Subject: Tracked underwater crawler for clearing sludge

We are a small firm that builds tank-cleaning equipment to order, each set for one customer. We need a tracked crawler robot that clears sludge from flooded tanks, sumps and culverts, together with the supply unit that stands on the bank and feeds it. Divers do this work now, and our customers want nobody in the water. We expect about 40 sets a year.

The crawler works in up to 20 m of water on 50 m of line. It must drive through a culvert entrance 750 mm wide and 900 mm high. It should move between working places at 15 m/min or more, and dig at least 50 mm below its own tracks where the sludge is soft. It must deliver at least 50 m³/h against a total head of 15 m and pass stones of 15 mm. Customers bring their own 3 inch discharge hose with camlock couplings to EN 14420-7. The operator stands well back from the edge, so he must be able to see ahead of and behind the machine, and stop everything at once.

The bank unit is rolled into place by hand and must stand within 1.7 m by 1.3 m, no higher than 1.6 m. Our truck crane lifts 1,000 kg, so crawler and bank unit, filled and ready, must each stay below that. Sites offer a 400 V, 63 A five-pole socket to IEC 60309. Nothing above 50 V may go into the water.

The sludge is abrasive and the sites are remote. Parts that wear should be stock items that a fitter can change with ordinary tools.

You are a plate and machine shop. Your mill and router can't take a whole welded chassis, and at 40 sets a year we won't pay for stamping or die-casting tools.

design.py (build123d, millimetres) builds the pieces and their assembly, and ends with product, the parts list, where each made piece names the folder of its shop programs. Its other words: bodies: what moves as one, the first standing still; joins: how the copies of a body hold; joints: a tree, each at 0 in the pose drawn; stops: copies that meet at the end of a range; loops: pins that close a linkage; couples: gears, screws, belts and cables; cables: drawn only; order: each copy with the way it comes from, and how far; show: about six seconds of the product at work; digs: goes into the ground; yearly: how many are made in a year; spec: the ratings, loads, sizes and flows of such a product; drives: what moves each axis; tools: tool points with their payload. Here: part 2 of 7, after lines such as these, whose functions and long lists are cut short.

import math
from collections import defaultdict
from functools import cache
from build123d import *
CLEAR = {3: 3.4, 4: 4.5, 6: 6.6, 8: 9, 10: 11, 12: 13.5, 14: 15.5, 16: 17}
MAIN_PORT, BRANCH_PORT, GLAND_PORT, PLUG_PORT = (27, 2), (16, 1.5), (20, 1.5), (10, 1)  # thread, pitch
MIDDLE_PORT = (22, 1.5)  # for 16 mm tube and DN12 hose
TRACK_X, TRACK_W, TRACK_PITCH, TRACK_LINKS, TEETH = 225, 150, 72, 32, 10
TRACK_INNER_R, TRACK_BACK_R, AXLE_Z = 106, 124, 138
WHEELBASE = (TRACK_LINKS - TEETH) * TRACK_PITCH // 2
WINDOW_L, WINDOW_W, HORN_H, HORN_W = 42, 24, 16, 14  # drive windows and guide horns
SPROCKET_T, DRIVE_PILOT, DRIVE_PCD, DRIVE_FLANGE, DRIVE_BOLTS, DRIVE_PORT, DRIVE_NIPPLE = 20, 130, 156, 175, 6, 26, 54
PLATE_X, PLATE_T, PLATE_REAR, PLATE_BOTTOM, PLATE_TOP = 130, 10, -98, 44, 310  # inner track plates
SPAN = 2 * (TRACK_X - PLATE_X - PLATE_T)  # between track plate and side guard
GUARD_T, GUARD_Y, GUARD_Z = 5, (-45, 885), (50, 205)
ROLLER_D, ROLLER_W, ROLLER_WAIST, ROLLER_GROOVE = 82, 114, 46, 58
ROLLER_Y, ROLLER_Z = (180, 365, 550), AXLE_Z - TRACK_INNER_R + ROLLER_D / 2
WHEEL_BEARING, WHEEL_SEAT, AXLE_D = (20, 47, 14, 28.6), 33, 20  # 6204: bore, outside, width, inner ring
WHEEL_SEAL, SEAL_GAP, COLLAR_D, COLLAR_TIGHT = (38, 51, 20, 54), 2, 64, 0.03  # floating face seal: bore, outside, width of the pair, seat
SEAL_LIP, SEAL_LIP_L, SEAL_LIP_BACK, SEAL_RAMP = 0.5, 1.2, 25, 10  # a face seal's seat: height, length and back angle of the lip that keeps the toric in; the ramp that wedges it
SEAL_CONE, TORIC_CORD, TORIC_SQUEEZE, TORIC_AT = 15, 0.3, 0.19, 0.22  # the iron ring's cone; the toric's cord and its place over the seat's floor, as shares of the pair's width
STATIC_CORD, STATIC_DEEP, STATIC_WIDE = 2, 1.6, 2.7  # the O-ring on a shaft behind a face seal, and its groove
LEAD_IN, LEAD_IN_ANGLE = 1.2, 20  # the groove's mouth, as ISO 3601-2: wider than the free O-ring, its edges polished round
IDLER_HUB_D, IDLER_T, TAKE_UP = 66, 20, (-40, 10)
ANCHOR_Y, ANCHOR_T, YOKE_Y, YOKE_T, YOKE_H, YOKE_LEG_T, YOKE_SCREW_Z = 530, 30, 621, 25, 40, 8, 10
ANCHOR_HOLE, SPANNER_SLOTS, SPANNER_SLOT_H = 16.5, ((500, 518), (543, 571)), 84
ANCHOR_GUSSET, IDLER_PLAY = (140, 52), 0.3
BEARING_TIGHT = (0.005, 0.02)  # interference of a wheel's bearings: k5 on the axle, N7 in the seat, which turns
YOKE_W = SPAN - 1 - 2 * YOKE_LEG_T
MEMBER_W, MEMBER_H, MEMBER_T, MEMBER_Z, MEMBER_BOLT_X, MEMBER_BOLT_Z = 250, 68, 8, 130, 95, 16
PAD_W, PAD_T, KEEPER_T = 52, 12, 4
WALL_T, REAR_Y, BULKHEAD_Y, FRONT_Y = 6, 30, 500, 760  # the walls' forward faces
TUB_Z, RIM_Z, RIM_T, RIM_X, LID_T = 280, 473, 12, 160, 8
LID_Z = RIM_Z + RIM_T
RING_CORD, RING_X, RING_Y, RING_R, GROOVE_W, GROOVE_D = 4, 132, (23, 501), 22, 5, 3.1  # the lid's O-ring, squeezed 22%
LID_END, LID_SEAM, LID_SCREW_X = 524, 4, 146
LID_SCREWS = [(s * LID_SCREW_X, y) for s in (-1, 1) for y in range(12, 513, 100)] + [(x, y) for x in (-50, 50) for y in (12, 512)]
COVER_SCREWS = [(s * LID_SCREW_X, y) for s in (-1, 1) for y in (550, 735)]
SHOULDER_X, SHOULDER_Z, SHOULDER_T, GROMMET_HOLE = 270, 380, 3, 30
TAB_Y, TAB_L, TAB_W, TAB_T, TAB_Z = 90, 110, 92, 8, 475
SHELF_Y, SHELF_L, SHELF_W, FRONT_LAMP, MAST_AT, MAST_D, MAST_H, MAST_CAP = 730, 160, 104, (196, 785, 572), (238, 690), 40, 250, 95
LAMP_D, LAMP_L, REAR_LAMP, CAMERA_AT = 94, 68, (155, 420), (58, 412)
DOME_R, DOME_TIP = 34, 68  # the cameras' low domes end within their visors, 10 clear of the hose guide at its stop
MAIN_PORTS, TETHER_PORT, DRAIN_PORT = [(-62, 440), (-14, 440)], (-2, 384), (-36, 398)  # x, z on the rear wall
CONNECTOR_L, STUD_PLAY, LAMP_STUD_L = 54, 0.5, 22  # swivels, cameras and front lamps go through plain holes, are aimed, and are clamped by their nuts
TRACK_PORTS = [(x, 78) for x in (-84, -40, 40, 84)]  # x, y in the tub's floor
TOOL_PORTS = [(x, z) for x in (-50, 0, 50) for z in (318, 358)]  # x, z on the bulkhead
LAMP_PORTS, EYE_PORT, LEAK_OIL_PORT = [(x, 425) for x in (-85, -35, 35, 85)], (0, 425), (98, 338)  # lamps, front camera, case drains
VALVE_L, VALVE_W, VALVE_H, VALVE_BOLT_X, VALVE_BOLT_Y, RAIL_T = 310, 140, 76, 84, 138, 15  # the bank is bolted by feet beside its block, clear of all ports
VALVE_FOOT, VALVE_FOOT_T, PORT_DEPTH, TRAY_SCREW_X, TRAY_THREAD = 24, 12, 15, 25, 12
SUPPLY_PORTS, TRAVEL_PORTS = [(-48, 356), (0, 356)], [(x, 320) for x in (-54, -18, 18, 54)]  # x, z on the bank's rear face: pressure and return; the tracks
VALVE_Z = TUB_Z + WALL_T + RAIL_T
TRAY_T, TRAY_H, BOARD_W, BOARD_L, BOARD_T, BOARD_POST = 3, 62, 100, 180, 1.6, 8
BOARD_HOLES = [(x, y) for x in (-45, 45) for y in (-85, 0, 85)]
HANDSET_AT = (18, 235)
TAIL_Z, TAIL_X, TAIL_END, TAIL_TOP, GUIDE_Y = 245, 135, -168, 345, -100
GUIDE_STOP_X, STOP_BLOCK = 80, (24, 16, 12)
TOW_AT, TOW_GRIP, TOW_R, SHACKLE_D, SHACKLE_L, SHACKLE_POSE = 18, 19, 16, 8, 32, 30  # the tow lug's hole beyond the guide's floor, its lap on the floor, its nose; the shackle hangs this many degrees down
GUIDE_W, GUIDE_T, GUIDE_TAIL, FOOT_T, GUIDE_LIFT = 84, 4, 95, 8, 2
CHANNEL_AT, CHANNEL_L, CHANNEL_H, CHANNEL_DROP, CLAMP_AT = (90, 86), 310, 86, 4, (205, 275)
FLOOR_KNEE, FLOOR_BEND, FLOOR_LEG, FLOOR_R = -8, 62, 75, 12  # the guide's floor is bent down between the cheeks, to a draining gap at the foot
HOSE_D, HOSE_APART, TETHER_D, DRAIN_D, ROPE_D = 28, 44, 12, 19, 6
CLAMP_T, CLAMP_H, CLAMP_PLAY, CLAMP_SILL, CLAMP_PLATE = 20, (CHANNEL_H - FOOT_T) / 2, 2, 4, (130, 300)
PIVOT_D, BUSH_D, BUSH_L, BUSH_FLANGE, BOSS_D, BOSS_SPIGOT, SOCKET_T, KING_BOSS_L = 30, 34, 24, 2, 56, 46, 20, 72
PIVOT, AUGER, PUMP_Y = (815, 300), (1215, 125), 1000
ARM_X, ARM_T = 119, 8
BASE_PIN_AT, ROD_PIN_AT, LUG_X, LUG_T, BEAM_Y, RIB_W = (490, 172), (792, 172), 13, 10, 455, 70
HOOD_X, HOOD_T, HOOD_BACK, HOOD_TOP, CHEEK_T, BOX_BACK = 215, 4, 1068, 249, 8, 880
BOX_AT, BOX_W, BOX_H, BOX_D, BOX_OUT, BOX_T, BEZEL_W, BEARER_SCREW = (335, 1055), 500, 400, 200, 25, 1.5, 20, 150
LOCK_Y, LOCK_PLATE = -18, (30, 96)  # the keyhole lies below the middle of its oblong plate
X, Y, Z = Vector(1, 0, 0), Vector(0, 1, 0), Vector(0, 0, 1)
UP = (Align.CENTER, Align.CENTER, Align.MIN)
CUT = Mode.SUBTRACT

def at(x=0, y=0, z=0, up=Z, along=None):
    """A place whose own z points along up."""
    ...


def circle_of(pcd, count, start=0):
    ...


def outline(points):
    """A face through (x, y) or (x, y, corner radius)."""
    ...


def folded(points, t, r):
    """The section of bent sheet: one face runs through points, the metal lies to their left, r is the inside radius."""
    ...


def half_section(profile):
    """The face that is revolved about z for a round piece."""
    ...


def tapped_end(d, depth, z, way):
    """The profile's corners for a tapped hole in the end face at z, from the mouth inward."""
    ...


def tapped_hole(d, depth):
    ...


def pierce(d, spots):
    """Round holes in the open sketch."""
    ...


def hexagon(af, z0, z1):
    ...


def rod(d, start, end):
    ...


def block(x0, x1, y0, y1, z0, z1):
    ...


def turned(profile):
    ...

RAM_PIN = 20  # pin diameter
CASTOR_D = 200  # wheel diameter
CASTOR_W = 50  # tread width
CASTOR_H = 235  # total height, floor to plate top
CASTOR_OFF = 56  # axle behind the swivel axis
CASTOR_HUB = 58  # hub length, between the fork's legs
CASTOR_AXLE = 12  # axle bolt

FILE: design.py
@cache
def make_castor_wheel():
    with BuildPart() as wheel:
        with Locations(Location((-CASTOR_OFF, 0, CASTOR_D / 2 - CASTOR_H), (90, 0, 0))):
            Cylinder(CASTOR_D / 2, CASTOR_W)
        fillet(wheel.edges().filter_by(GeomType.CIRCLE), 0.16 * CASTOR_W)
        for side in (-1, 1):
            with Locations(Location((-CASTOR_OFF, side * CASTOR_W / 2, CASTOR_D / 2 - CASTOR_H), (90, 0, 0))):
                Cylinder(0.38 * CASTOR_D, 0.06 * CASTOR_W, mode=Mode.SUBTRACT)  # the rim lies in from the tread
                Cylinder(0.33 * CASTOR_D, 0.6 * CASTOR_W, mode=Mode.SUBTRACT)
        with Locations(Location((-CASTOR_OFF, 0, CASTOR_D / 2 - CASTOR_H), (90, 0, 0))):
            Cylinder(0.9 * CASTOR_AXLE + 2, CASTOR_HUB - 0.4)
            Cylinder(CASTOR_AXLE / 2 + 0.1, 2 * CASTOR_HUB, mode=Mode.SUBTRACT)
    return wheel.part


def castor_pedal():
    x, z = -CASTOR_OFF - 0.2 * CASTOR_D, 0.99 * CASTOR_D - CASTOR_H + 6  # its rivet in the fork
    tip = -CASTOR_OFF - CASTOR_D / 2 - 22.7
    with BuildPart() as pedal:
        with BuildSketch(Plane.XZ):
            with Locations((x, z)):
                Circle(4)
            with Locations((x - 0.18 * CASTOR_D, z - 2)):
                Circle(1.3)
            make_hull()
        extrude(amount=CASTOR_HUB / 2 - 0.4, both=True)
        with BuildSketch(Plane.XZ):  # tread plate for the foot
            with Locations((x - 0.18 * CASTOR_D, z - 2), (tip, z - 0.1 * CASTOR_D)):
                Circle(1.3)
            make_hull()
        extrude(amount=CASTOR_HUB / 2 - 0.4, both=True)
    return pedal.part


EYE_BOLT_D = 12  # thread, major diameter
EYE_BOLT_PITCH = 1.75  # thread pitch
EYE_BOLT_L = 20.5  # thread length below the collar
EYE_BOLT_COLLAR = 30  # collar diameter
EYE_BOLT_E = 10  # collar height
EYE_BOLT_OUTER = 54  # ring, outer diameter
EYE_BOLT_INNER = 30  # ring, inner diameter
EYE_BOLT_H = 53  # from the seat to the ring's top


@cache
def make_eye_bolt_bolt():
    wire = (EYE_BOLT_OUTER - EYE_BOLT_INNER) / 2
    middle = EYE_BOLT_H - EYE_BOLT_OUTER / 2
    with BuildPart() as bolt:
        Cylinder(EYE_BOLT_D / 2, EYE_BOLT_L, align=(Align.CENTER, Align.CENTER, Align.MAX))
        chamfer(bolt.faces().sort_by(Axis.Z)[0].edges(), EYE_BOLT_PITCH * 0.6)
        # the collar rises as a cone into the ring
        Cylinder(EYE_BOLT_COLLAR / 2, 0.45 * EYE_BOLT_E, align=(Align.CENTER, Align.CENTER, Align.MIN))
        with Locations((0, 0, 0.45 * EYE_BOLT_E)):
            Cone(0.49 * EYE_BOLT_COLLAR, 0.28 * wire, 0.55 * EYE_BOLT_E, align=(Align.CENTER, Align.CENTER, Align.MIN))
        with Locations(Location((0, 0, middle), (90, 0, 0))):
            Torus(EYE_BOLT_OUTER / 2 - wire / 2, wire / 2)
    return bolt.part


CAM_LOCK_D = 19  # barrel's thread
CAM_LOCK_FLAT = 16  # barrel across its two flats
CAM_LOCK_L = 16  # barrel length under the head
CAM_LOCK_HEADH = 5  # height of the plate
CAM_LOCK_PLUG = 13  # plug diameter
CAM_LOCK_AF = 22  # nut across flats
CAM_LOCK_NUT = 3  # nut thickness
CAM_LOCK_DOOR = BOX_T  # door thickness that the nut is drawn for
CAM_LOCK_CAM = 27  # cam length from the plug's axis
CAM_LOCK_CAMW = 16  # cam width
CAM_LOCK_CAMT = 2  # cam thickness
CAM_LOCK_OFFSET = 0  # cam's tip stands back from its root by; turned over, it stands forward
CAM_LOCK_SCREW = 8  # cam screw's head, across flats
CAM_LOCK_KEYW = 7.5  # key blade width
CAM_LOCK_KEYL = 16  # key blade length in the plug


@cache
def make_cam_lock_barrel():
    with BuildPart() as barrel:
        Cylinder(CAM_LOCK_D / 2, CAM_LOCK_L, align=(Align.CENTER, Align.CENTER, Align.MAX))
        Box(CAM_LOCK_D, CAM_LOCK_FLAT, 2 * CAM_LOCK_L, mode=Mode.INTERSECT)
        with BuildSketch():
            with Locations((0, -LOCK_Y)):
                SlotOverall(LOCK_PLATE[1], LOCK_PLATE[0], rotation=90)
        extrude(amount=CAM_LOCK_HEADH)
        fillet(barrel.edges().group_by(Axis.Z)[-1], 2)
        with BuildSketch(Plane.XY.offset(CAM_LOCK_HEADH)):  # a finger recess above the keyhole
            with Locations((0, -LOCK_Y + 17)):
                RectangleRounded(16, 40, 6)
        extrude(amount=-2, mode=Mode.SUBTRACT)
        Cylinder(CAM_LOCK_PLUG / 2 + 0.05, 3 * CAM_LOCK_L, mode=Mode.SUBTRACT)
    return barrel.part


@cache
def make_cam_lock_plug():
    root = -CAM_LOCK_L - 0.2  # the cam's near side
    with BuildPart() as plug:
        with Locations((0, 0, CAM_LOCK_HEADH)):
            Cylinder(CAM_LOCK_PLUG / 2, CAM_LOCK_HEADH + CAM_LOCK_L + 0.2, align=(Align.CENTER, Align.CENTER, Align.MAX))
            Box(2.3, CAM_LOCK_KEYW + 0.3, 2 * CAM_LOCK_KEYL + 1, mode=Mode.SUBTRACT)  # keyway
        with BuildSketch(Plane.XY.offset(root - CAM_LOCK_CAMT)):
            Circle(CAM_LOCK_CAMW / 2)
            Rectangle(CAM_LOCK_CAMW / 2 + 4, CAM_LOCK_CAMW, align=(Align.MIN, Align.CENTER))
        extrude(amount=CAM_LOCK_CAMT)
        with Locations((CAM_LOCK_CAMW / 2 + 2, 0, root)):  # the step of an offset cam
            Box(CAM_LOCK_CAMT, CAM_LOCK_CAMW, CAM_LOCK_OFFSET + CAM_LOCK_CAMT, align=(Align.MIN, Align.CENTER, Align.MAX))
        with Locations((CAM_LOCK_CAMW / 2 + 2, 0, root - CAM_LOCK_OFFSET)):
            Box(CAM_LOCK_CAM - CAM_LOCK_CAMW / 2 - 2, CAM_LOCK_CAMW, CAM_LOCK_CAMT, align=(Align.MIN, Align.CENTER, Align.MAX))
        fillet(plug.edges().filter_by(Axis.Z).group_by(Axis.X)[-1], 3)
        with BuildSketch(Plane.XY.offset(root - 5.5)):
            RegularPolygon(CAM_LOCK_SCREW / 2, 6, major_radius=False)
        extrude(amount=5.5 - CAM_LOCK_CAMT)  # the cam's screw
    return plug.part


@cache
def make_cam_lock_nut():
    with BuildPart() as nut:
        with BuildSketch(Plane.XY.offset(-CAM_LOCK_DOOR - CAM_LOCK_NUT)):
            RegularPolygon(CAM_LOCK_AF / 2, 6, major_radius=False)
            Circle(CAM_LOCK_D / 2 + 0.05, mode=Mode.SUBTRACT)
        extrude(amount=CAM_LOCK_NUT)
    return nut.part


POWER_GLAND_D = 32  # entry thread, major diameter
POWER_GLAND_TL = 8  # length of the entry thread
POWER_GLAND_S = 36  # spanner size of body and dome nut
POWER_GLAND_H = 31  # height above the panel, tightened
POWER_GLAND_HEX = 7.4  # height of the body's hexagon
POWER_GLAND_NECK = 31.2  # neck inside the dome nut
POWER_GLAND_SEAL = 26.2  # outside of the seal
POWER_GLAND_CMAX = 21  # thickest cable
POWER_GLAND_NS = 36  # spanner size of the locknut
POWER_GLAND_NT = 4  # thickness of the locknut
POWER_GLAND_PANEL = 2  # panel between hexagon and locknut, as drawn


def gland_hexagon(s, z, h):
    with BuildPart() as hexagon:
        with Locations((0, 0, z)):
            Cylinder(0.578 * s, h, align=(Align.CENTER, Align.CENTER, Align.MIN))
        chamfer(hexagon.faces().sort_by(Axis.Z)[-1].edges(), 0.05 * s)
        with BuildSketch(Plane.XY.offset(z)):
            RegularPolygon(s / 2, 6, major_radius=False)
        extrude(amount=h, mode=Mode.INTERSECT)
    return hexagon.part


@cache
def make_power_gland_body():
    r, top = POWER_GLAND_D / 2, 0.66 * POWER_GLAND_H
    with BuildPart() as body:
        add(gland_hexagon(POWER_GLAND_S, 0, POWER_GLAND_HEX))
        with BuildSketch(Plane.XZ):  # entry thread below, neck for the dome nut above
            Polygon((0, -POWER_GLAND_TL), (r - 0.7, -POWER_GLAND_TL), (r, 0.7 - POWER_GLAND_TL), (r, 0.5), (POWER_GLAND_NECK / 2, 0.5), (POWER_GLAND_NECK / 2, top), (0, top), align=None)
        revolve(axis=Axis.Z)
        with BuildSketch(Plane.XZ):  # cable bore, and the pocket of the seal
            Polygon((0, -POWER_GLAND_TL - 1), (POWER_GLAND_CMAX / 2 + 0.4, -POWER_GLAND_TL - 1), (POWER_GLAND_CMAX / 2 + 0.4, POWER_GLAND_HEX), (POWER_GLAND_SEAL / 2, POWER_GLAND_HEX), (POWER_GLAND_SEAL / 2, top + 1), (0, top + 1), align=None)
        revolve(axis=Axis.Z, mode=Mode.SUBTRACT)
    return body.part


@cache
def make_power_gland_seal():
    with BuildPart() as seal:
        with BuildSketch(Plane.XZ):
            Polygon((POWER_GLAND_CMAX / 2, POWER_GLAND_HEX), (POWER_GLAND_SEAL / 2 - 0.05, POWER_GLAND_HEX), (POWER_GLAND_SEAL / 2 - 0.05, 0.7 * POWER_GLAND_H), (POWER_GLAND_CMAX / 2 + 0.6, 0.93 * POWER_GLAND_H), (POWER_GLAND_CMAX / 2, 0.93 * POWER_GLAND_H), align=None)
        revolve(axis=Axis.Z)
    return seal.part


@cache
def make_power_gland_dome_nut():
    low, mouth = POWER_GLAND_HEX + 1, POWER_GLAND_CMAX / 2 + 0.7
    with BuildPart() as nut:
        add(gland_hexagon(POWER_GLAND_S, low, 0.64 * POWER_GLAND_H - low))
        with BuildSketch(Plane.XZ):  # the rounded dome
            with BuildLine():
                Polyline((0, low), (0.48 * POWER_GLAND_S, low), (0.48 * POWER_GLAND_S, 0.7 * POWER_GLAND_H))
                RadiusArc((0.48 * POWER_GLAND_S, 0.7 * POWER_GLAND_H), (mouth + 0.5, POWER_GLAND_H), -0.42 * POWER_GLAND_S)
                Polyline((mouth + 0.5, POWER_GLAND_H), (0, POWER_GLAND_H), (0, low))
            make_face()
        revolve(axis=Axis.Z)
        with BuildSketch(Plane.XZ):  # thread, then the cone that squeezes the seal
            Polygon((0, low - 1), (POWER_GLAND_NECK / 2 + 0.05, low - 1), (POWER_GLAND_NECK / 2 + 0.05, 0.67 * POWER_GLAND_H), (POWER_GLAND_SEAL / 2, 0.7 * POWER_GLAND_H + 0.1), (mouth, 0.93 * POWER_GLAND_H), (mouth, POWER_GLAND_H + 1), (0, POWER_GLAND_H + 1), align=None)
        revolve(axis=Axis.Z, mode=Mode.SUBTRACT)
    return nut.part


@cache
def make_power_gland_locknut():
    with BuildPart() as nut:
        add(gland_hexagon(POWER_GLAND_NS, POWER_GLAND_PANEL, POWER_GLAND_NT), rotation=(180, 0, 0))
        Cylinder(POWER_GLAND_D / 2 + 0.05, 4 * POWER_GLAND_H, mode=Mode.SUBTRACT)
    return nut.part


EARTH_TAG_HOLE = 6.4  # hole in the ring
EARTH_TAG_B = 12  # ring's outer diameter
EARTH_TAG_T = 1  # ring thickness
EARTH_TAG_F = 13  # from the stud's axis to the sleeve
EARTH_TAG_H = 13.5  # sleeve length
EARTH_TAG_BARREL = 5.6  # barrel's outer diameter; its bore is BARREL - 2 T
EARTH_TAG_BARRELL = 6.2  # barrel length
EARTH_TAG_SLEEVE = 6.7  # sleeve diameter before crimping


@cache
def make_earth_tag_terminal():
    with BuildPart() as terminal:
        with BuildSketch():
            Circle(EARTH_TAG_B / 2)
            with Locations((EARTH_TAG_F / 2 - 0.1, 0)):
                Rectangle(EARTH_TAG_F - 0.2, 0.85 * EARTH_TAG_BARREL)  # the neck, which runs into the barrel
            Circle(EARTH_TAG_HOLE / 2, mode=Mode.SUBTRACT)
        extrude(amount=EARTH_TAG_T)
        with BuildSketch(Plane.YZ.offset(EARTH_TAG_F - 0.8)):
            with Locations((0, EARTH_TAG_BARREL / 2)):
                Circle(EARTH_TAG_BARREL / 2)
                Circle(EARTH_TAG_BARREL / 2 - EARTH_TAG_T, mode=Mode.SUBTRACT)
        extrude(amount=EARTH_TAG_BARRELL)
    return terminal.part


@cache
def make_earth_tag_sleeve():
    with BuildPart() as sleeve:
        with BuildSketch(Plane.YZ.offset(EARTH_TAG_F)):
            with Locations((0, EARTH_TAG_BARREL / 2)):
                Circle(EARTH_TAG_SLEEVE / 2)
                Circle(EARTH_TAG_BARREL / 2 + 0.03, mode=Mode.SUBTRACT)
        extrude(amount=EARTH_TAG_H)
        fillet(sleeve.edges().filter_by(GeomType.CIRCLE).group_by(Axis.X)[-1].sort_by(SortBy.RADIUS)[-1], 0.2)
    return sleeve.part


# ================================================================ undercarriage
def track_link(s):
    """The place s along the track's pitch line: x along it, y outward, the origin on the wheels' centre line."""
    turn = TEETH * TRACK_PITCH / 2
    lap, s = divmod(s, WHEELBASE + turn)
    half = Rot(0, 0, 180 * lap) * Pos(min(s, WHEELBASE) - WHEELBASE / 2, 0) * Rot(0, 0, 180 + 180 * max(s - WHEELBASE, 0) / turn)
    return Pos(WHEELBASE / 2, 0) * half


@cache
def make_track():
    links = [track_link(k * TRACK_PITCH) for k in range(TRACK_LINKS)]
    bars = [track_link((k + 0.5) * TRACK_PITCH) for k in range(TRACK_LINKS)]
    root, edge, inner = TRACK_BACK_R - 6, TRACK_W / 2, WINDOW_W / 2
    lug = [(-16, root), (16, root), (10, AXLE_Z + 1), (-10, AXLE_Z + 1)]
    horn = outline([(-14, TRACK_INNER_R + 2), (-7, TRACK_INNER_R - HORN_H), (7, TRACK_INNER_R - HORN_H), (14, TRACK_INNER_R + 2)])
    lugs = [Solid.extrude(Pos(0, 0, s * (inner + 1)) * outline(lug), (10, 0, s * (edge - inner - 2))) for s in (-1, 1)]
    with BuildPart() as track:
        with BuildSketch(Plane.XY.offset(-edge)):
            with Locations((WHEELBASE / 2, 0)):
                SlotCenterToCenter(WHEELBASE, 2 * TRACK_BACK_R)
                SlotCenterToCenter(WHEELBASE, 2 * TRACK_INNER_R, mode=CUT)
        extrude(amount=TRACK_W)
        add([p * lugs[0] for p in links] + [p * lugs[1] for p in bars])  # staggered tread
        with BuildSketch(Plane.XY.offset(-edge - 1)):
            with Locations((WHEELBASE / 2, 0)):
                SlotCenterToCenter(WHEELBASE, 2 * AXLE_Z)
        extrude(amount=TRACK_W + 2, mode=Mode.INTERSECT)
        add([p * block(-WINDOW_L / 2, WINDOW_L / 2, TRACK_INNER_R - 5, TRACK_BACK_R + 2, -inner, inner) for p in links], mode=CUT)
        add([p * Solid.extrude(Pos(0, 0, s * inner) * horn, (0, 0, s * HORN_W)) for p in bars for s in (-1, 1)])
    return track.part


DRIVE_HOLES = circle_of(DRIVE_PCD, DRIVE_BOLTS, 30)
SPROCKET_SEAT = (SPAN - SPROCKET_T) / 2  # from the track plate


@cache
def make_travel_drive_case():
    with BuildPart() as case:  # piston motor, brake and counterbalance valve
        revolve(half_section([(0, -116), (100, -116, 6), (100, -84), (DRIVE_PILOT, -78), (DRIVE_PILOT, 0), (DRIVE_FLANGE, 0), (DRIVE_FLANGE, 14), (135, 14), (135, 40), (90, 40), (90, 120), (0, 120)]), Axis.Z)
        add([rod(16, (30, y, -97), (DRIVE_NIPPLE, y, -97)) for y in (-DRIVE_PORT, 0, DRIVE_PORT)])  # two ports, and the case drain between them
        add([rod(10, (*p, 0), (*p, 14)) for p in DRIVE_HOLES], mode=CUT)
    return case.part


@cache
def make_travel_drive_hub():
    with BuildPart() as hub:  # the planetary stage's ring gear
        revolve(half_section([(90.1, 40.1), (135, 40.1), (135, SPROCKET_SEAT - 12), (DRIVE_FLANGE, SPROCKET_SEAT - 12), (DRIVE_FLANGE, SPROCKET_SEAT), (DRIVE_PILOT, SPROCKET_SEAT), (DRIVE_PILOT, 148, 4), (0, 148), (0, 120.1), (90.1, 120.1)]), Axis.Z)
        add([rod(10, (*p, SPROCKET_SEAT - 12), (*p, SPROCKET_SEAT)) for p in DRIVE_HOLES], mode=CUT)
    return hub.part


@cache
def make_sprocket():
    with BuildPart() as sprocket:
        with BuildSketch():
            Circle(TRACK_INNER_R)
            with PolarLocations(0, TEETH, 90):
                add(outline([(TRACK_INNER_R - 4, -21), (TRACK_BACK_R, -8, 4), (TRACK_BACK_R, 8, 4), (TRACK_INNER_R - 4, 21)]))
            Circle(DRIVE_PILOT / 2 + 0.25, mode=CUT)
            pierce(CLEAR[10], DRIVE_HOLES)
        extrude(amount=SPROCKET_T)
    return sprocket.part


def idler_slot():
    with Locations((WHEELBASE + sum(TAKE_UP) / 2, AXLE_Z)):
        SlotCenterToCenter(TAKE_UP[1] - TAKE_UP[0], AXLE_D + 0.3, mode=CUT)


ROLLER_BOLTS = [(y, ROLLER_Z) for y in ROLLER_Y]
FRAME_BOLTS = [*ROLLER_BOLTS, (ANCHOR_Y, AXLE_Z)]


@cache
def make_track_plate():
    eye, top = 34, 236
    with BuildPart() as plate:
        with BuildSketch():
            add(outline([(PLATE_REAR, 90), (-50, PLATE_BOTTOM, 30), (660, PLATE_BOTTOM, 40), (PIVOT[0] + eye, 100, 30), (PIVOT[0] + eye, PIVOT[1] + eye, eye), (PIVOT[0] - 16, PIVOT[1] + eye, 25), (PIVOT[0] - 42, PLATE_TOP, 10),
                         (REAR_Y, PLATE_TOP), (REAR_Y, top, 3), (-45, top, 30), (PLATE_REAR, 180)]))
            pierce(DRIVE_PILOT + 0.5, [(0, AXLE_Z)])
            pierce(CLEAR[10], [(y, AXLE_Z + z) for y, z in DRIVE_HOLES] + ROLLER_BOLTS)
            pierce(PIVOT_D, [PIVOT])
            idler_slot()
            with Locations((270, 205), (620, 225)):
                SlotOverall(220, 70, mode=CUT)
        extrude(amount=PLATE_T)
    return plate.part


@cache
def make_side_guard():
    (rear, front), (low, high) = GUARD_Y, GUARD_Z
    with BuildPart() as guard:
        with BuildSketch():
            add(outline([(rear, low, 15), (front - 70, low, 60), (front, low + 60, 50), (front, high, 55), (rear, high, 30)]))
            pierce(CLEAR[10], FRAME_BOLTS)
            pierce(22, [(0, AXLE_Z - 30), (40, AXLE_Z)])  # to the drive's oil plugs
            for near, far in SPANNER_SLOTS:  # to the adjuster's head and nuts
                with Locations(((near + far) / 2, AXLE_Z)):
                    RectangleRounded(far - near, SPANNER_SLOT_H, 6, mode=CUT)
            idler_slot()
        extrude(amount=GUARD_T)
    return guard.part


def seal_depth(seal):
    return (seal[2] - SEAL_GAP) / 2


LIP_END = SEAL_LIP_L + SEAL_LIP / math.tan(math.radians(SEAL_LIP_BACK))  # from the seat's mouth to its widest place


def ramp_d(seal, height):
    """The seat's diameter at this height over its floor."""
    return seal[3] - 2 * (seal_depth(seal) - LIP_END - height) * math.tan(math.radians(SEAL_RAMP))


def toric_of(seal):
    """The toric's height over the seat's floor, its cord, and the radial gap in which it is squeezed."""
    cord = TORIC_CORD * seal[2]
    return TORIC_AT * seal[2], cord, (1 - TORIC_SQUEEZE) * cord / math.cos(math.radians((SEAL_RAMP + SEAL_CONE) / 2))


@cache
def make_floating_ring(seal):
    """One half of a floating face seal, from the floor of its seat: a lapped chilled-iron ring with a cone for its toric."""
    bore, outside, width, _ = seal
    height, _, gap = toric_of(seal)
    face, back = width / 2 - 0.03, width / 2 - 2
    cone = [(ramp_d(seal, height) - 2 * gap + 2 * (z - height) * math.tan(math.radians(SEAL_CONE)), z) for z in (0.5, back)]
    return turned([(bore, 0.5), *cone, (outside, back), (outside, face), (bore, face)])


@cache
def make_toric(seal):
    """Wedged between the seat's ramp and the ring's cone, it presses the lapped faces together and follows their wear."""
    height, cord, gap = toric_of(seal)
    with BuildPart() as toric:
        with Locations((0, 0, height)):
            Torus((ramp_d(seal, height) - gap) / 2, cord / 2)
    return toric.part


def seal_seat(seal, z, way):
    """The corners of a face seal's seat with its mouth at z, from the mouth inward: lip, undercut and ramp."""
    lip = seal[3] - 2 * SEAL_LIP
    return [(lip, z, 0.5), (lip, z + way * SEAL_LIP_L), (seal[3], z + way * LIP_END), (ramp_d(seal, 0), z + way * seal_depth(seal))]


def seal_cup(seal, shaft, z, way):
    """The corners of a face seal's seat, and of the O-ring's groove under it, with its lead-in."""
    floor = z + way * seal_depth(seal)
    groove = shaft + 2 * STATIC_DEEP
    mouth = groove + 2 * LEAD_IN * math.tan(math.radians(LEAD_IN_ANGLE))
    return [*seal_seat(seal, z, way), (mouth, floor), (groove, floor + way * LEAD_IN), (groove, floor + way * (LEAD_IN + STATIC_WIDE))]


def wheel_bore():
    """Seats for two 6204 bearings and their face seals, from the upper end down."""
    end, seat = ROLLER_W / 2, WHEEL_BEARING[1] - BEARING_TIGHT[1]
    upper = [*seal_seat(WHEEL_SEAL, end, -1), (seat, end - seal_depth(WHEEL_SEAL), 0.5), (seat, WHEEL_SEAT), (38, WHEEL_SEAT)]
    return upper + [(d, -z, *edge) for d, z, *edge in upper[::-1]]


def axle(inner, outer):
    d = AXLE_D + BEARING_TIGHT[0]
    return [*tapped_end(10, 20, -inner, 1)[::-1], (d, -inner, 0.8), (d, -WHEEL_SEAT), (25, -WHEEL_SEAT), (25, WHEEL_SEAT), (d, WHEEL_SEAT), (d, outer, 0.8), *tapped_end(10, 20, outer, -1)]


def sleeve(length):
    """The cup that is pressed on an axle and carries the standing half of the face seal; its back is the axle's foot."""
    bore, cup = AXLE_D - COLLAR_TIGHT, seal_cup(WHEEL_SEAL, AXLE_D, 0, 1)
    return [(COLLAR_D, 0, 1), (COLLAR_D, length, 1), (bore, length, 0.5), (bore, cup[-1][1], 0.3), *cup[::-1]]


BEARING_END, SLEEVE_AT = WHEEL_SEAT + WHEEL_BEARING[2], ROLLER_W / 2 + SEAL_GAP
SPACER_L = SLEEVE_AT + seal_depth(WHEEL_SEAL) - BEARING_END
BEARING_SPACER = [(AXLE_D + 0.1, 0), (27, 0, 0.5), (27, SPACER_L, 0.5), (AXLE_D + 0.1, SPACER_L)]
ROLLER = [(ROLLER_D, -ROLLER_W / 2, 2), (ROLLER_D, -ROLLER_GROOVE / 2), (ROLLER_WAIST, -ROLLER_GROOVE / 2), (ROLLER_WAIST, ROLLER_GROOVE / 2), (ROLLER_D, ROLLER_GROOVE / 2), (ROLLER_D, ROLLER_W / 2, 2), *wheel_bore()]
IDLER_HUB = [(IDLER_HUB_D, -ROLLER_W / 2, 1), (IDLER_HUB_D, -IDLER_T / 2 - 8), (IDLER_HUB_D + 8, -IDLER_T / 2 - 8), (IDLER_HUB_D + 8, -IDLER_T / 2), (IDLER_HUB_D, -IDLER_T / 2), (IDLER_HUB_D, ROLLER_W / 2, 1), *wheel_bore()]
IDLER_ENDS = (SPAN / 2 + PLATE_T + IDLER_PLAY, SPAN / 2 + GUARD_T + IDLER_PLAY)  # right through track plate and side guard, to a keeper behind each
ROLLER_AXLE, IDLER_AXLE = axle(SPAN / 2, SPAN / 2), axle(*IDLER_ENDS)
ROLLER_SLEEVE, IDLER_SLEEVE = sleeve(SPAN / 2 - SLEEVE_AT), sleeve(YOKE_W / 2 - SLEEVE_AT)


@cache
def make_track_roller():
    return turned(ROLLER)


@cache
def make_roller_axle():
    return turned(ROLLER_AXLE)


@cache
def make_roller_sleeve():
    return turned(ROLLER_SLEEVE)


@cache
def make_idler_hub():
    return turned(IDLER_HUB)


@cache
def make_idler_axle():
    return turned(IDLER_AXLE)


@cache
def make_idler_sleeve():
    return turned(IDLER_SLEEVE)


def make_bearing_spacer():
    return turned(BEARING_SPACER)


@cache
def make_idler_disc():
    with BuildPart() as disc:
        with BuildSketch():
            Circle(TRACK_INNER_R)
            Circle(IDLER_HUB_D / 2 + 0.25, mode=CUT)
            pierce(30, circle_of(140, 6))
        extrude(amount=IDLER_T)
    return disc.part


@cache
def make_yoke_bar():
    with BuildPart() as bar:
        Box(YOKE_T, YOKE_H, YOKE_W)
        add(rod(16, (-YOKE_T, 0, 0), (YOKE_T, 0, 0)), mode=CUT)
        add([at(0, y, s * YOKE_W / 2, up=Z * s) * tapped_hole(8, 16) for s in (-1, 1) for y in (-YOKE_SCREW_Z, YOKE_SCREW_Z)], mode=CUT)
    return bar.part


@cache
def make_yoke_leg():
    reach = WHEELBASE - YOKE_Y
    with BuildPart() as leg:
        with BuildSketch():
            add(outline([(-16, -24, 4), (reach + 24, -24, 24), (reach + 24, 24, 24), (-16, 24, 4)]))
            pierce(AXLE_D + 0.3, [(reach, 0)])
        extrude(amount=YOKE_LEG_T)
        with Locations((0, -YOKE_SCREW_Z, YOKE_LEG_T), (0, YOKE_SCREW_Z, YOKE_LEG_T)):
            CounterSinkHole(CLEAR[8] / 2, 1.12 * 8, counter_sink_angle=90)
    return leg.part


@cache
def make_anchor_bar():
    with BuildPart() as bar:
        Box(ANCHOR_T, YOKE_H, SPAN)
        add(rod(ANCHOR_HOLE, (-ANCHOR_T, 0, 0), (ANCHOR_T, 0, 0)), mode=CUT)
        add(Pos(0, 0, SPAN / 2) * tapped_hole(10, 20), mode=CUT)
    return bar.part


def make_anchor_gusset():
    long, wide = ANCHOR_GUSSET
    with BuildPart() as gusset:  # leads the track's pull from the anchor bar back to the cross beam
        with BuildSketch():
            add(outline([(-long, 0), (0, 0), (0, wide), (-12, wide), (-long, 8)]))
        extrude(amount=PLATE_T)
    return gusset.part


@cache
def make_cross_member():
    with BuildPart() as member:
        with BuildSketch():
            RectangleRounded(MEMBER_W, MEMBER_H, 3)
            with GridLocations(2 * MEMBER_BOLT_X, 2 * MEMBER_BOLT_Z, 2, 2):
                Circle(CLEAR[10] / 2, mode=CUT)
        extrude(amount=MEMBER_T)
    return member.part


@cache
def make_member_pad():
    with BuildPart() as pad:
        with BuildSketch():
            add(outline([(-PAD_W, -MEMBER_H / 2, 3), (0, -MEMBER_H / 2), (0, MEMBER_H / 2), (-PAD_W, MEMBER_H / 2, 3)]))
            pierce(10, [(MEMBER_BOLT_X - PLATE_X, z) for z in (-MEMBER_BOLT_Z, MEMBER_BOLT_Z)])
        extrude(amount=PAD_T)
    return pad.part


@cache
def make_cross_beam():
    with BuildPart() as beam:  # takes the cylinder's thrust
        with BuildSketch():
            add(outline([(-PLATE_X, 110), (PLATE_X, 110), (PLATE_X, TUB_Z - 20), (PLATE_X - 20, TUB_Z), (20 - PLATE_X, TUB_Z), (-PLATE_X, TUB_Z - 20)]))
            pierce(56, [(-78, 215), (78, 215)])
        extrude(amount=PLATE_T)
    return beam.part


@cache
def make_beam_rib():
    with BuildPart() as rib:
        with BuildSketch():
            add(outline([(-PLATE_X, -RIB_W), (PLATE_X, -RIB_W), (PLATE_X, -8), (PLATE_X - 8, 0), (8 - PLATE_X, 0), (-PLATE_X, -8)]))
        extrude(amount=PLATE_T)
    return rib.part


def lug(reach, low, high):
    with BuildPart() as piece:
        with BuildSketch():
            add(outline([(-22, -22, 21), (reach, low), (reach, high), (-22, 22, 21)]))
            Circle(RAM_PIN / 2, mode=CUT)
        extrude(amount=LUG_T)
    return piece.part


@cache
def make_base_lug():
    return lug(BASE_PIN_AT[0] - BEAM_Y, -36, 36)


@cache
def make_rod_lug():
    return lug(BOX_BACK - ROD_PIN_AT[0], -33, HOOD_TOP - ROD_PIN_AT[1])  # from the suction box's bend to the pump deck


PIN_GRIP = 2 * (LUG_X + LUG_T) + 0.5
RAM_PIN_PROFILE = [*tapped_end(10, 20, -PIN_GRIP, 1)[::-1], (RAM_PIN - 0.08, -PIN_GRIP, 1), (RAM_PIN - 0.08, 0), (28, 0), (28, 5, 1), (0, 5)]
SHAFT_END = PLATE_X + PLATE_T
PIVOT_SHAFT = [*tapped_end(10, 20, -SHAFT_END, 1)[::-1], (PIVOT_D - 0.05, -SHAFT_END, 1), (PIVOT_D - 0.05, SHAFT_END, 1), *tapped_end(10, 20, SHAFT_END, -1)]
BOSS, KING_BOSS = ([(BUSH_D, 0, 0.5), (BOSS_SPIGOT, 0, 0.5), (BOSS_SPIGOT, FOOT_T), (BOSS_D, FOOT_T), (BOSS_D, length, 1), (BUSH_D, length, 0.5)] for length in (BUSH_L, KING_BOSS_L))
BUSH = [(PIVOT_D, -BUSH_FLANGE, 0.5), (42, -BUSH_FLANGE), (42, 0), (BUSH_D + 0.06, 0), (BUSH_D + 0.06, BUSH_L, 0.8), (PIVOT_D, BUSH_L, 0.5)]  # a catalogue size: its bore comes right when it is pressed into an H7 seat
KINGPIN_H, KINGPIN_IN = KING_BOSS_L + 2 * BUSH_FLANGE + 0.8, WALL_T + SOCKET_T
KINGPIN = [*tapped_end(10, 18, -KINGPIN_IN, 1)[::-1], (PIVOT_D - 0.05, -KINGPIN_IN, 1), (PIVOT_D - 0.05, KINGPIN_H), (38, KINGPIN_H), (38, KINGPIN_H + 6, 1), (0, KINGPIN_H + 6)]


@cache
def make_ram_pin():
    return turned(RAM_PIN_PROFILE)


@cache
def make_pivot_shaft():
    return turned(PIVOT_SHAFT)


@cache
def make_pivot_boss():
    return turned(BOSS)


def make_kingpin_boss():
    return turned(KING_BOSS)


@cache
def make_pivot_bush():
    return turned(BUSH)


@cache
def make_kingpin():
    return turned(KINGPIN)


def washer(d, screw):
    with BuildPart() as piece:
        with BuildSketch():
            Circle(d / 2)
            Circle(CLEAR[screw] / 2, mode=CUT)
        extrude(amount=KEEPER_T)
    return piece.part


@cache
def make_keeper():
    return washer(36, 10)


# ================================================================ body
TUB_SECTION = [(-PLATE_X, RIM_Z), (-PLATE_X, TUB_Z), (PLATE_X, TUB_Z), (PLATE_X, RIM_Z)]
TUB_R, SHOULDER_R = 9, 4
BODY_TOP = [(SHOULDER_X, PLATE_TOP), (SHOULDER_X, SHOULDER_Z, SHOULDER_R + SHOULDER_T), (RIM_X, RIM_Z), (-RIM_X, RIM_Z), (-SHOULDER_X, SHOULDER_Z, SHOULDER_R + SHOULDER_T), (-SHOULDER_X, PLATE_TOP)]
SLOPE = Vector(RIM_Z - SHOULDER_Z, 0, SHOULDER_X - RIM_X).normalized()  # square to the right shoulder
SHOULDER_MID = Vector((SHOULDER_X + RIM_X) / 2, (REAR_Y + FRONT_Y - WALL_T) / 2, (SHOULDER_Z + RIM_Z) / 2)


@cache
def make_tub():
    with BuildPart() as tub:  # the valve compartment's floor and sides
        with BuildSketch(Plane.XZ.offset(WALL_T - BULKHEAD_Y)):
            add(folded(TUB_SECTION, WALL_T, TUB_R))
        extrude(amount=BULKHEAD_Y - WALL_T - REAR_Y)
        add([rod(BRANCH_PORT[0], (*p, TUB_Z), (*p, TUB_Z + WALL_T)) for p in TRACK_PORTS], mode=CUT)
    return tub.part


@cache
def make_rear_wall():
    foot = TAIL_Z - 7
    with BuildPart() as wall:
        with BuildSketch():
            add(outline([*BODY_TOP, (-SHAFT_END - 4, PLATE_TOP, 4), (-SHAFT_END - 4, foot, 4), (SHAFT_END + 4, foot, 4), (SHAFT_END + 4, PLATE_TOP, 4)]))
            pierce(MAIN_PORT[0] + STUD_PLAY, MAIN_PORTS)
            pierce(GLAND_PORT[0] + STUD_PLAY, [CAMERA_AT])
            pierce(BRANCH_PORT[0], [DRAIN_PORT])
            pierce(GLAND_PORT[0], [TETHER_PORT, REAR_LAMP, (-REAR_LAMP[0], REAR_LAMP[1])])
        extrude(amount=WALL_T)
    return wall.part


@cache
def make_bulkhead():
    with BuildPart() as wall:
        with BuildSketch():
            add(outline([(*p, (TUB_R + WALL_T) * (p[1] == TUB_Z)) for p in TUB_SECTION]))
            pierce(CLEAR[16], [*TOOL_PORTS, LEAK_OIL_PORT])
            pierce(GLAND_PORT[0], [*LAMP_PORTS, EYE_PORT])
        extrude(amount=WALL_T)
    return wall.part

@cache
def make_front_wall():
    with BuildPart() as wall:
        with BuildSketch():
            add(outline(BODY_TOP))
            with Locations((0, 405)):
                RectangleRounded(230, 90, 30, mode=CUT)  # the head's hoses pass here
            pierce(20, [(-FRONT_LAMP[0], 405), (FRONT_LAMP[0], 405)])
        extrude(amount=WALL_T)
    return wall.part


@cache
def make_shoulder():
    length = FRONT_Y - WALL_T - REAR_Y
    middle = Vector(SHOULDER_MID.X, 0, SHOULDER_MID.Z)
    with BuildPart() as shoulder:
        with BuildSketch(Plane.XZ):
            add(folded([p[:2] for p in BODY_TOP[:3]], SHOULDER_T, SHOULDER_R))
        extrude(amount=length / 2, both=True)
        add(rod(GROMMET_HOLE, middle - SLOPE * 10, middle + SLOPE * 10), mode=CUT)
    return shoulder.part


@cache
def make_rim():
    with BuildPart() as rim:
        with BuildSketch():
            add(outline([(-RIM_X, 0, 6), (RIM_X, 0, 6), (RIM_X, FRONT_Y), (-RIM_X, FRONT_Y)]))
            for near, far in ((REAR_Y + 2, BULKHEAD_Y - WALL_T - 2), (LID_END + 16, FRONT_Y - 20)):
                with Locations((0, (near + far) / 2)):
                    RectangleRounded(2 * (PLATE_X - WALL_T - 2), far - near, 12, mode=CUT)
            pierce(6, LID_SCREWS + COVER_SCREWS)
        extrude(amount=RIM_T)
        with BuildSketch(Plane.XY.offset(RIM_T)):  # the groove faces up, so the O-ring stays in it when the lid comes off
            add(ring_line(GROOVE_W / 2))
            add(ring_line(-GROOVE_W / 2), mode=CUT)
        extrude(amount=-GROOVE_D, mode=CUT)
    return rim.part


def ring_line(grow):
    """The face within the rim's groove, grown from the groove's middle. The lid's screws all lie outside it."""
    x, near, far = RING_X + grow, RING_Y[0] - grow, RING_Y[1] + grow
    return outline([(*p, RING_R + grow) for p in ((-x, near), (x, near), (x, far), (-x, far))])


@cache
def make_lid_ring():
    inward = (GROOVE_W - RING_CORD) / 2
    with BuildPart() as ring:  # stretched over the groove's inner wall
        with BuildSketch(Plane.YZ):
            with Locations((RING_Y[0] + inward, 0)):
                Circle(RING_CORD / 2)
        sweep(path=ring_line(-inward).outer_wire())
    return ring.part


def lid(near, far, screws):
    with BuildPart() as piece:
        with BuildSketch():
            with Locations((0, (near + far) / 2)):
                RectangleRounded(2 * RIM_X, far - near, 6)
        extrude(amount=LID_T)
        with Locations(*[(*p, LID_T) for p in screws]):
            CounterSinkHole(CLEAR[6] / 2, 1.12 * 6, counter_sink_angle=90)
    return piece.part


def make_valve_lid():
    return lid(0, LID_END, LID_SCREWS)


@cache
def make_hose_bay_lid():
    return lid(LID_END + LID_SEAM, FRONT_Y, COVER_SCREWS)


@cache
def make_lifting_tab():
    with BuildPart() as tab:
        with BuildSketch():
            add(outline([(0, -TAB_L / 2), (TAB_W, -TAB_L / 2, 12), (TAB_W, TAB_L / 2, 12), (0, TAB_L / 2)]))
            pierce(30, [(0.6 * TAB_W, 0)])
        extrude(amount=TAB_T)
    return tab.part


@cache
def make_gusset():
    drop = SLOPE.X / SLOPE.Z
    with BuildPart() as gusset:
        with BuildSketch():
            add(outline([(10, TAB_Z), (10, RIM_Z - 10 * drop), (60, RIM_Z - 60 * drop), (76, TAB_Z - 8), (76, TAB_Z)]))
        extrude(amount=WALL_T)
    return gusset.part


@cache
def make_lamp_shelf():
    with BuildPart() as shelf:
        with BuildSketch():
            add(outline([(0, -SHELF_L / 2), (SHELF_W, -SHELF_L / 2, 12), (SHELF_W, SHELF_L / 2, 30), (0, SHELF_L / 2, 8)]))
            pierce(CLEAR[12], [(FRONT_LAMP[0] - RIM_X, FRONT_LAMP[1] - SHELF_Y)])
            pierce(8.5, [(MAST_AT[0] - RIM_X, MAST_AT[1] - SHELF_Y)])  # drains the mast
            pierce(24, [(MAST_AT[0] - RIM_X, 14)])  # for the front slings
        extrude(amount=TAB_T)
    return shelf.part


def round_tube(d, wall, length):
    with BuildPart() as tube:
        with BuildSketch():
            Circle(d / 2)
            Circle(d / 2 - wall, mode=CUT)
        extrude(amount=length)
    return tube.part


@cache
def make_mast():
    return round_tube(MAST_D, 2, MAST_H)


@cache
def make_mast_cap():
    with BuildPart() as cap:
        with BuildSketch():
            Circle(MAST_CAP / 2)
            Circle(4, mode=CUT)
        extrude(amount=4)
    return cap.part


@cache
def make_valve_rail():
    with BuildPart() as rail:
        with BuildSketch():
            RectangleRounded(2 * VALVE_BOLT_X + 30, 30, 4)
            pierce(8, [(-VALVE_BOLT_X, 0), (VALVE_BOLT_X, 0)])
        extrude(amount=RAIL_T)
    return rail.part


VALVE_BOLTS = [(x, y) for x in (-VALVE_BOLT_X, VALVE_BOLT_X) for y in (-VALVE_BOLT_Y, VALVE_BOLT_Y)]
VALVE_SECTIONS = range(-92, 93, 46)
VALVE_PORTS = [(port, (x, s * VALVE_L / 2, z - VALVE_Z), (x, s * (VALVE_L / 2 - PORT_DEPTH), z - VALVE_Z))
               for port, spots, s in ((BRANCH_PORT, TOOL_PORTS, 1), (MIDDLE_PORT, SUPPLY_PORTS, -1), (BRANCH_PORT, TRAVEL_PORTS, -1)) for x, z in spots]  # thread, mouth and floor
TRAY_SCREWS = [(x, y) for x in (-TRAY_SCREW_X, TRAY_SCREW_X) for y in (-VALVE_BOLT_Y, VALVE_BOLT_Y)]  # in blind holes, between the ports


@cache
def make_valve_bank():
    with BuildPart() as bank:  # a manifold with five proportional valves
        Box(VALVE_W, VALVE_L, VALVE_H, align=UP)
        with BuildSketch():
            with Locations((0, -VALVE_BOLT_Y), (0, VALVE_BOLT_Y)):
                RectangleRounded(2 * VALVE_BOLT_X + VALVE_FOOT, VALVE_FOOT, 6)
            pierce(CLEAR[8], VALVE_BOLTS)
        extrude(amount=VALVE_FOOT_T)
        for y in VALVE_SECTIONS:
            add([block(-36, 36, y - 22, y + 22, VALVE_H, VALVE_H + 50), rod(40, (-100, y, VALVE_H + 26), (100, y, VALVE_H + 26))])
        add([rod(port[0], *ends) for port, *ends in VALVE_PORTS] + [rod(6, (*p, VALVE_H - TRAY_THREAD), (*p, VALVE_H)) for p in TRAY_SCREWS], mode=CUT)
    return bank.part


@cache
def make_board_tray():
    leg, toe = VALVE_BOLT_Y - 16, VALVE_BOLT_Y + 13
    with BuildPart() as tray:
        with BuildSketch(Plane.YZ):
            add(folded([(-toe, 0), (2 - leg, 0), (2 - leg, TRAY_H - TRAY_T), (leg - 2, TRAY_H - TRAY_T), (leg - 2, 0), (toe, 0)], TRAY_T, TRAY_T))
        extrude(amount=VALVE_W / 2, both=True)
        add([rod(CLEAR[6], (*p, 0), (*p, TRAY_T)) for p in TRAY_SCREWS] + [rod(3, (*p, TRAY_H - TRAY_T), (*p, TRAY_H)) for p in BOARD_HOLES], mode=CUT)
    return tray.part


@cache
def make_driver_board():
    with BuildPart() as board:
        with BuildSketch():
            Rectangle(BOARD_W, BOARD_L)
            pierce(3.2, BOARD_HOLES)
        extrude(amount=BOARD_T)
    return board.part


LAMP_SHELL = [(0, 0), (44, 0), (66, 8), (82, 22), (86, 34), (86, LAMP_L - 16), (LAMP_D, LAMP_L - 16), (LAMP_D, LAMP_L, 3), (68, LAMP_L), (68, LAMP_L - 9), (0, LAMP_L - 9)]
LAMP_MIDDLE, LEDS = 40, [(0, 0), *circle_of(40, 6)]


@cache
def make_rear_lamp():
    with BuildPart() as lamp:
        revolve(half_section(LAMP_SHELL), Axis.Z)
        add(rod(GLAND_PORT[0], (0, 0, -10), (0, 0, 0)))
        add([rod(9, (*p, LAMP_L - 9), (*p, LAMP_L - 3)) for p in LEDS])
    return lamp.part


@cache
def make_front_lamp():
    seat = TAB_Z + TAB_T - FRONT_LAMP[2]
    with BuildPart() as lamp:  # on a stirrup with an M12 stud
        revolve(half_section(LAMP_SHELL), Axis.Z)
        add([hexagon(20, -14, 0), *(rod(9, (*p, LAMP_L - 9), (*p, LAMP_L - 3)) for p in LEDS)])
        with BuildSketch(Plane.XY.offset(LAMP_MIDDLE)):
            add(folded([(-46, 8), (-46, -52), (46, -52), (46, 8)], 4, 4))
        extrude(amount=11, both=True)
        add([rod(26, (0, -52, LAMP_MIDDLE), (0, seat, LAMP_MIDDLE)), rod(12, (0, seat, LAMP_MIDDLE), (0, seat - LAMP_STUD_L, LAMP_MIDDLE))])
    return lamp.part


@cache
def make_lamp_lens():
    with BuildPart() as lens:
        with BuildSketch(Plane.XY.offset(LAMP_L - 9)):
            Circle(34)
            pierce(9, LEDS)
        extrude(amount=5)
    return lens.part


@cache
def make_camera():
    with BuildPart() as camera:
        revolve(half_section([(0, -10), (GLAND_PORT[0], -10), (GLAND_PORT[0], 0), (66, 0), (66, 40), (76, 40), (76, 54, 2), (0, 54)]), Axis.Z)
        add(block(-6, 6, 30, 42, 4, 36))
        with BuildSketch(Plane.XY.offset(4)):  # visor
            add(folded([(46, 28), (30, 46), (-24, 46), (-40, 28)], 4, 6))
        extrude(amount=66)
    return camera.part


@cache
def make_camera_dome():
    with BuildPart() as dome:
        with Locations((0, 0, DOME_TIP - DOME_R)):
            Sphere(DOME_R)
        split(bisect_by=Plane.XY.offset(54))
    return dome.part


HANDSET_W, HANDSET_D, HANDSET_H, HANDSET_BARS = 216, 190, 100, ((82, 57), (-86, 38))


@cache
def make_handset_case():
    with BuildPart() as case:
        for z, less in ((0, 44), (52, 22), (56, 10), (HANDSET_H, 0)):
            with BuildSketch(Plane.XY.offset(z)):
                RectangleRounded(HANDSET_W - less, HANDSET_D - less, 24)
        loft(ruled=True)
    return case.part


@cache
def make_handset_panel():
    with BuildPart() as panel:  # two levers, switches, a screen and the hoops for the guard bars
        with BuildSketch(Plane.XY.offset(HANDSET_H)):
            RectangleRounded(HANDSET_W - 4, HANDSET_D - 4, 22)
        extrude(amount=8)
        add(block(-75, 75, 50, 80, HANDSET_H, HANDSET_H + 40))
        with Locations((-55, 0, HANDSET_H), (55, 0, HANDSET_H)):
            Cone(24, 8, 28, align=UP)
            Cylinder(8, 46, align=UP)
        add([rod(9, (x, -62, HANDSET_H), (x, -62, HANDSET_H + 22)) for x in range(-70, 71, 28)])
        with BuildSketch(Plane.YZ.offset(HANDSET_W / 2 - 14), Plane.YZ.offset(4 - HANDSET_W / 2)):
            add(folded([(74, HANDSET_H + 4), (92, HANDSET_H + 66), (-98, HANDSET_H + 44), (-72, HANDSET_H + 4)], 13, 4))
        extrude(amount=10)
    return panel.part


@cache
def make_handset_bar():
    with BuildPart() as bar:
        Cylinder(7, HANDSET_W - 28)
    return bar.part


@cache
def make_handset_strap():
    # the middle of the webbing and the way across it, from the handset's rear bar round the right lamp
    x, y, z = -38, HANDSET_AT[1] + HANDSET_BARS[1][0], LID_Z + LID_T + HANDSET_H + HANDSET_BARS[1][1]
    run = [((x, y - 8.5, z - 1), (1, 0, 0)), ((x + 6, y - 16, z - 34), (1, 0, 0)), ((15, 105, 560), (1, 0.3, 0.6)), ((82, 40, 515), (1, 0.8, 0.3)), ((112, -12, 501), (1, 0.8, 0)), ((104, -48, 484), (1, 0, 0)), ((108, -48, 400), (1, 0, 0)), ((128, -47, 362), (1, 0, 0.6)),
           ((205, -34, 318), (0.2, -0.7, 1)), ((226, -24, 345), (-0.2, -1, 0.3)), ((216, -16, 420), (0, -1, 0))]
    spots = [Vector(p) for p, _ in run]
    sections = []
    for k, (p, across) in enumerate(zip(spots, (Vector(a).normalized() for _, a in run))):
        thick = across.cross(spots[min(k + 1, len(run) - 1)] - spots[max(k - 1, 0)]).normalized()
        sections.append(Face(Wire.make_polygon([p + across * u + thick * v for u, v in ((-19, -1), (19, -1), (19, 1), (-19, 1))])))
    with BuildPart() as strap:
        loft(sections, ruled=True)
        add(rod(21, (x - 20, y, z), (x + 20, y, z)))  # its loop round the guard bar
        add(rod(14.2, (x - 21, y, z), (x + 21, y, z)), mode=CUT)
    return strap.part


# ================================================================ tail and hose guide
GUIDE_STOP_Y = GUIDE_Y - GUIDE_W / 2 - GUIDE_T - STOP_BLOCK[1] / 2


@cache
def make_tail_bracket():
    wall, cheek = REAR_Y - WALL_T, -112
    inner = TAIL_X - WALL_T - TUB_R
    with BuildPart() as tail:
        with BuildSketch(Plane.XZ.offset(-wall)):
            add(folded([(-TAIL_X, TAIL_TOP), (-TAIL_X, TAIL_Z), (TAIL_X, TAIL_Z), (TAIL_X, TAIL_TOP)], WALL_T, TUB_R))
        extrude(amount=wall - cheek)
        with BuildSketch(Plane.YZ):
            add(outline([(wall - 40, TAIL_TOP), (cheek, TAIL_TOP), (cheek, TAIL_TOP - 40), (cheek + 45, TAIL_TOP - 24)]))
        extrude(amount=TAIL_X, both=True, mode=CUT)
        with BuildSketch(Plane.XY.offset(TAIL_Z)):
            add(outline([(8 - inner, cheek), (26 - inner, TAIL_END, 12), (inner - 26, TAIL_END, 12), (inner - 8, cheek)]))
        extrude(amount=WALL_T)
        with BuildSketch(Plane.XY.offset(TAIL_Z)):
            with Locations((0, GUIDE_Y)):
                Circle(PIVOT_D / 2)
        extrude(amount=WALL_T, mode=CUT)
    return tail.part


@cache
def make_kingpin_socket():
    with BuildPart() as socket:  # under the tail bracket: it takes the hoses' pull
        with BuildSketch():
            add(outline([(-106, GUIDE_Y + 40, 6), (-106, GUIDE_Y - 12), (-89, TAIL_END + 4, 8), (89, TAIL_END + 4, 8), (106, GUIDE_Y - 12), (106, GUIDE_Y + 40, 6)]))
            pierce(PIVOT_D, [(0, GUIDE_Y)])
        extrude(amount=SOCKET_T)
    return socket.part


def make_stop_block():
    with BuildPart() as stop:  # welded all round; it meets the guide's tail where the foot backs the cheek, with 14.5 kN at the full pull
        with BuildSketch():
            RectangleRounded(*STOP_BLOCK[:2], 2)
        extrude(amount=STOP_BLOCK[2])
    return stop.part


def make_tow_lug():
    slot, nose = FOOT_T / 2 + 0.1, TOW_AT + TOW_R
    with BuildPart() as lug:  # forks over the tip of the guide's floor, so the tether's wire rope pulls on steel and passes no fairlead
        with BuildSketch():
            add(outline([(-TOW_GRIP, -TOW_R, 3), (nose, -TOW_R, TOW_R), (nose, TOW_R, TOW_R), (-TOW_GRIP, TOW_R, 3), (-TOW_GRIP, slot), (0, slot), (0, -slot), (-TOW_GRIP, -slot)]))
            pierce(SHACKLE_D + 1, [(TOW_AT, 0)])
        extrude(amount=FOOT_T / 2, both=True)
    return lug.part


SHACKLE_CROWN = SHACKLE_L + SHACKLE_D  # from the pin's axis to the middle of the bow's bar


def make_shackle_bow():
    d, leg = SHACKLE_D, 1.5 * SHACKLE_D
    with BuildPart() as bow:  # z along its pin
        with BuildLine(Plane.XZ) as spine:
            Line((0, -leg), (SHACKLE_CROWN - leg, -leg))
            ThreePointArc((SHACKLE_CROWN - leg, -leg), (SHACKLE_CROWN, 0), (SHACKLE_CROWN - leg, leg))
            Line((SHACKLE_CROWN - leg, leg), (0, leg))
        with BuildSketch(Plane.YZ):
            with Locations((0, -leg)):
                Circle(d / 2 - 0.1)
        sweep(path=spine.line)
        add([rod(2 * d, (0, 0, s * d), (0, 0, 2 * s * d)) for s in (-1, 1)])
        add([rod(d, (0, 0, -2 * d), (0, 0, 0)), rod(d + 0.2, (0, 0, 0), (0, 0, 2 * d))], mode=CUT)
    return bow.part


def make_shackle_pin():
    d = SHACKLE_D
    with BuildPart() as pin:
        revolve(half_section([(0, -2 * d), (d, -2 * d, 0.6), (d, 2 * d), (1.5 * d, 2 * d), (1.5 * d, 2 * d + 3, 1), (0, 2 * d + 3)]), Axis.Z)
        add(hexagon(d / 2, 2 * d - 1, 2 * d + 3), mode=CUT)
    return pin.part


FLOOR_END = CHANNEL_L - 4
CHANNEL = Pos(CHANNEL_AT[0], 0, CHANNEL_AT[1]) * Rot(0, CHANNEL_DROP, 0)  # in the guide: the underside of its floor


def in_channel(s, z):
    p = (CHANNEL * Pos(s, 0, z)).position
    return p.X, p.Z


@cache
def make_guide_cheek():
    with BuildPart() as cheek:
        with BuildSketch():
            add(outline([(-GUIDE_TAIL, GUIDE_LIFT), (30, GUIDE_LIFT, 4), (*in_channel(FLOOR_KNEE, 0), 25), (*in_channel(CHANNEL_L, 0), 4), (*in_channel(CHANNEL_L, CHANNEL_H), 4), (*in_channel(-45, CHANNEL_H), 40), (-GUIDE_TAIL, 28, 10)]))
            with Locations(in_channel(CHANNEL_L - 36, CHANNEL_H - 28)):  # for a lashing
                SlotOverall(36, 7, rotation=90, mode=CUT)
        extrude(amount=GUIDE_T)
    return cheek.part


@cache
def make_guide_foot():
    with BuildPart() as foot:
        with BuildSketch():
            add(outline([(-GUIDE_TAIL, -GUIDE_W / 2), (36, -GUIDE_W / 2), (36, GUIDE_W / 2), (-GUIDE_TAIL, GUIDE_W / 2)]))
            Circle(BOSS_SPIGOT / 2 + 0.2, mode=CUT)
        extrude(amount=FOOT_T)
    return foot.part


@cache
def make_guide_floor():
    back, down = polar(FLOOR_LEG, FLOOR_BEND)
    with BuildPart() as floor:  # its leg braces the cheeks against a sideways pull
        with BuildSketch(Plane.XZ):
            add(folded([(FLOOR_KNEE - back, -down), (FLOOR_KNEE, 0), (FLOOR_END, 0)], FOOT_T, FLOOR_R))
        extrude(amount=GUIDE_W / 2, both=True)
        add([rod(8, (s, 0, 0), (s, 0, FOOT_T)) for s in CLAMP_AT], mode=CUT)
    return floor.part


@cache
def make_clamp_half():
    with BuildPart() as half:  # half a fairlead: the hoses slide through it as the guide swings; a notch each carries drain hose and cable clear of the steel floor
        with BuildSketch(Plane.YZ):
            with Locations((0, CLAMP_H / 2)):
                Rectangle(GUIDE_W - 1, CLAMP_H)
            pierce(HOSE_D + CLAMP_PLAY, [(s * HOSE_APART / 2, CLAMP_H) for s in (-1, 1)])
            with Locations((HOSE_APART / 2, CLAMP_H), (-HOSE_APART / 2, CLAMP_H)):
                SlotOverall(2 * (CLAMP_H - CLAMP_SILL), DRAIN_D + CLAMP_PLAY / 2, rotation=90, mode=CUT)
        extrude(amount=CLAMP_T / 2, both=True)
        Cylinder(CLEAR[8] / 2, 3 * CLAMP_H, mode=CUT)
    return half.part


@cache
def make_clamp_plate():
    with BuildPart() as plate:
        with BuildSketch():
            with Locations((sum(CLAMP_PLATE) / 2, 0)):
                RectangleRounded(CLAMP_PLATE[1] - CLAMP_PLATE[0], GUIDE_W + 2 * GUIDE_T + 8, 4)
            pierce(CLEAR[8], [(s, 0) for s in CLAMP_AT])
        extrude(amount=GUIDE_T)
    return plate.part


# ================================================================ head: arms, hood and auger
BOX_SECTION = [(BOX_BACK, HOOD_TOP), (BOX_BACK, 128), (HOOD_BACK - 2, 64)]


@cache
def make_arm():
    eye = 37
    with BuildPart() as arm:
        with BuildSketch():
            add(outline([(PIVOT[0] - eye, PIVOT[1] + eye, eye), (PIVOT[0] - eye, 245, 40), (BOX_BACK - 26, 200, 30), (BOX_BACK - 10, 120, 16), (HOOD_BACK, 52), (HOOD_BACK, HOOD_TOP), (PIVOT[0] + eye, HOOD_TOP, 8), (PIVOT[0] + eye, PIVOT[1] + eye, eye)]))
            pierce(BOSS_SPIGOT + 0.4, [PIVOT])
        extrude(amount=ARM_T)
    return arm.part


@cache
def make_suction_box():
    with BuildPart() as box:
        with BuildSketch(Plane.YZ):
            add(folded(BOX_SECTION, WALL_T, TUB_R))
        extrude(amount=ARM_X, both=True)
    return box.part
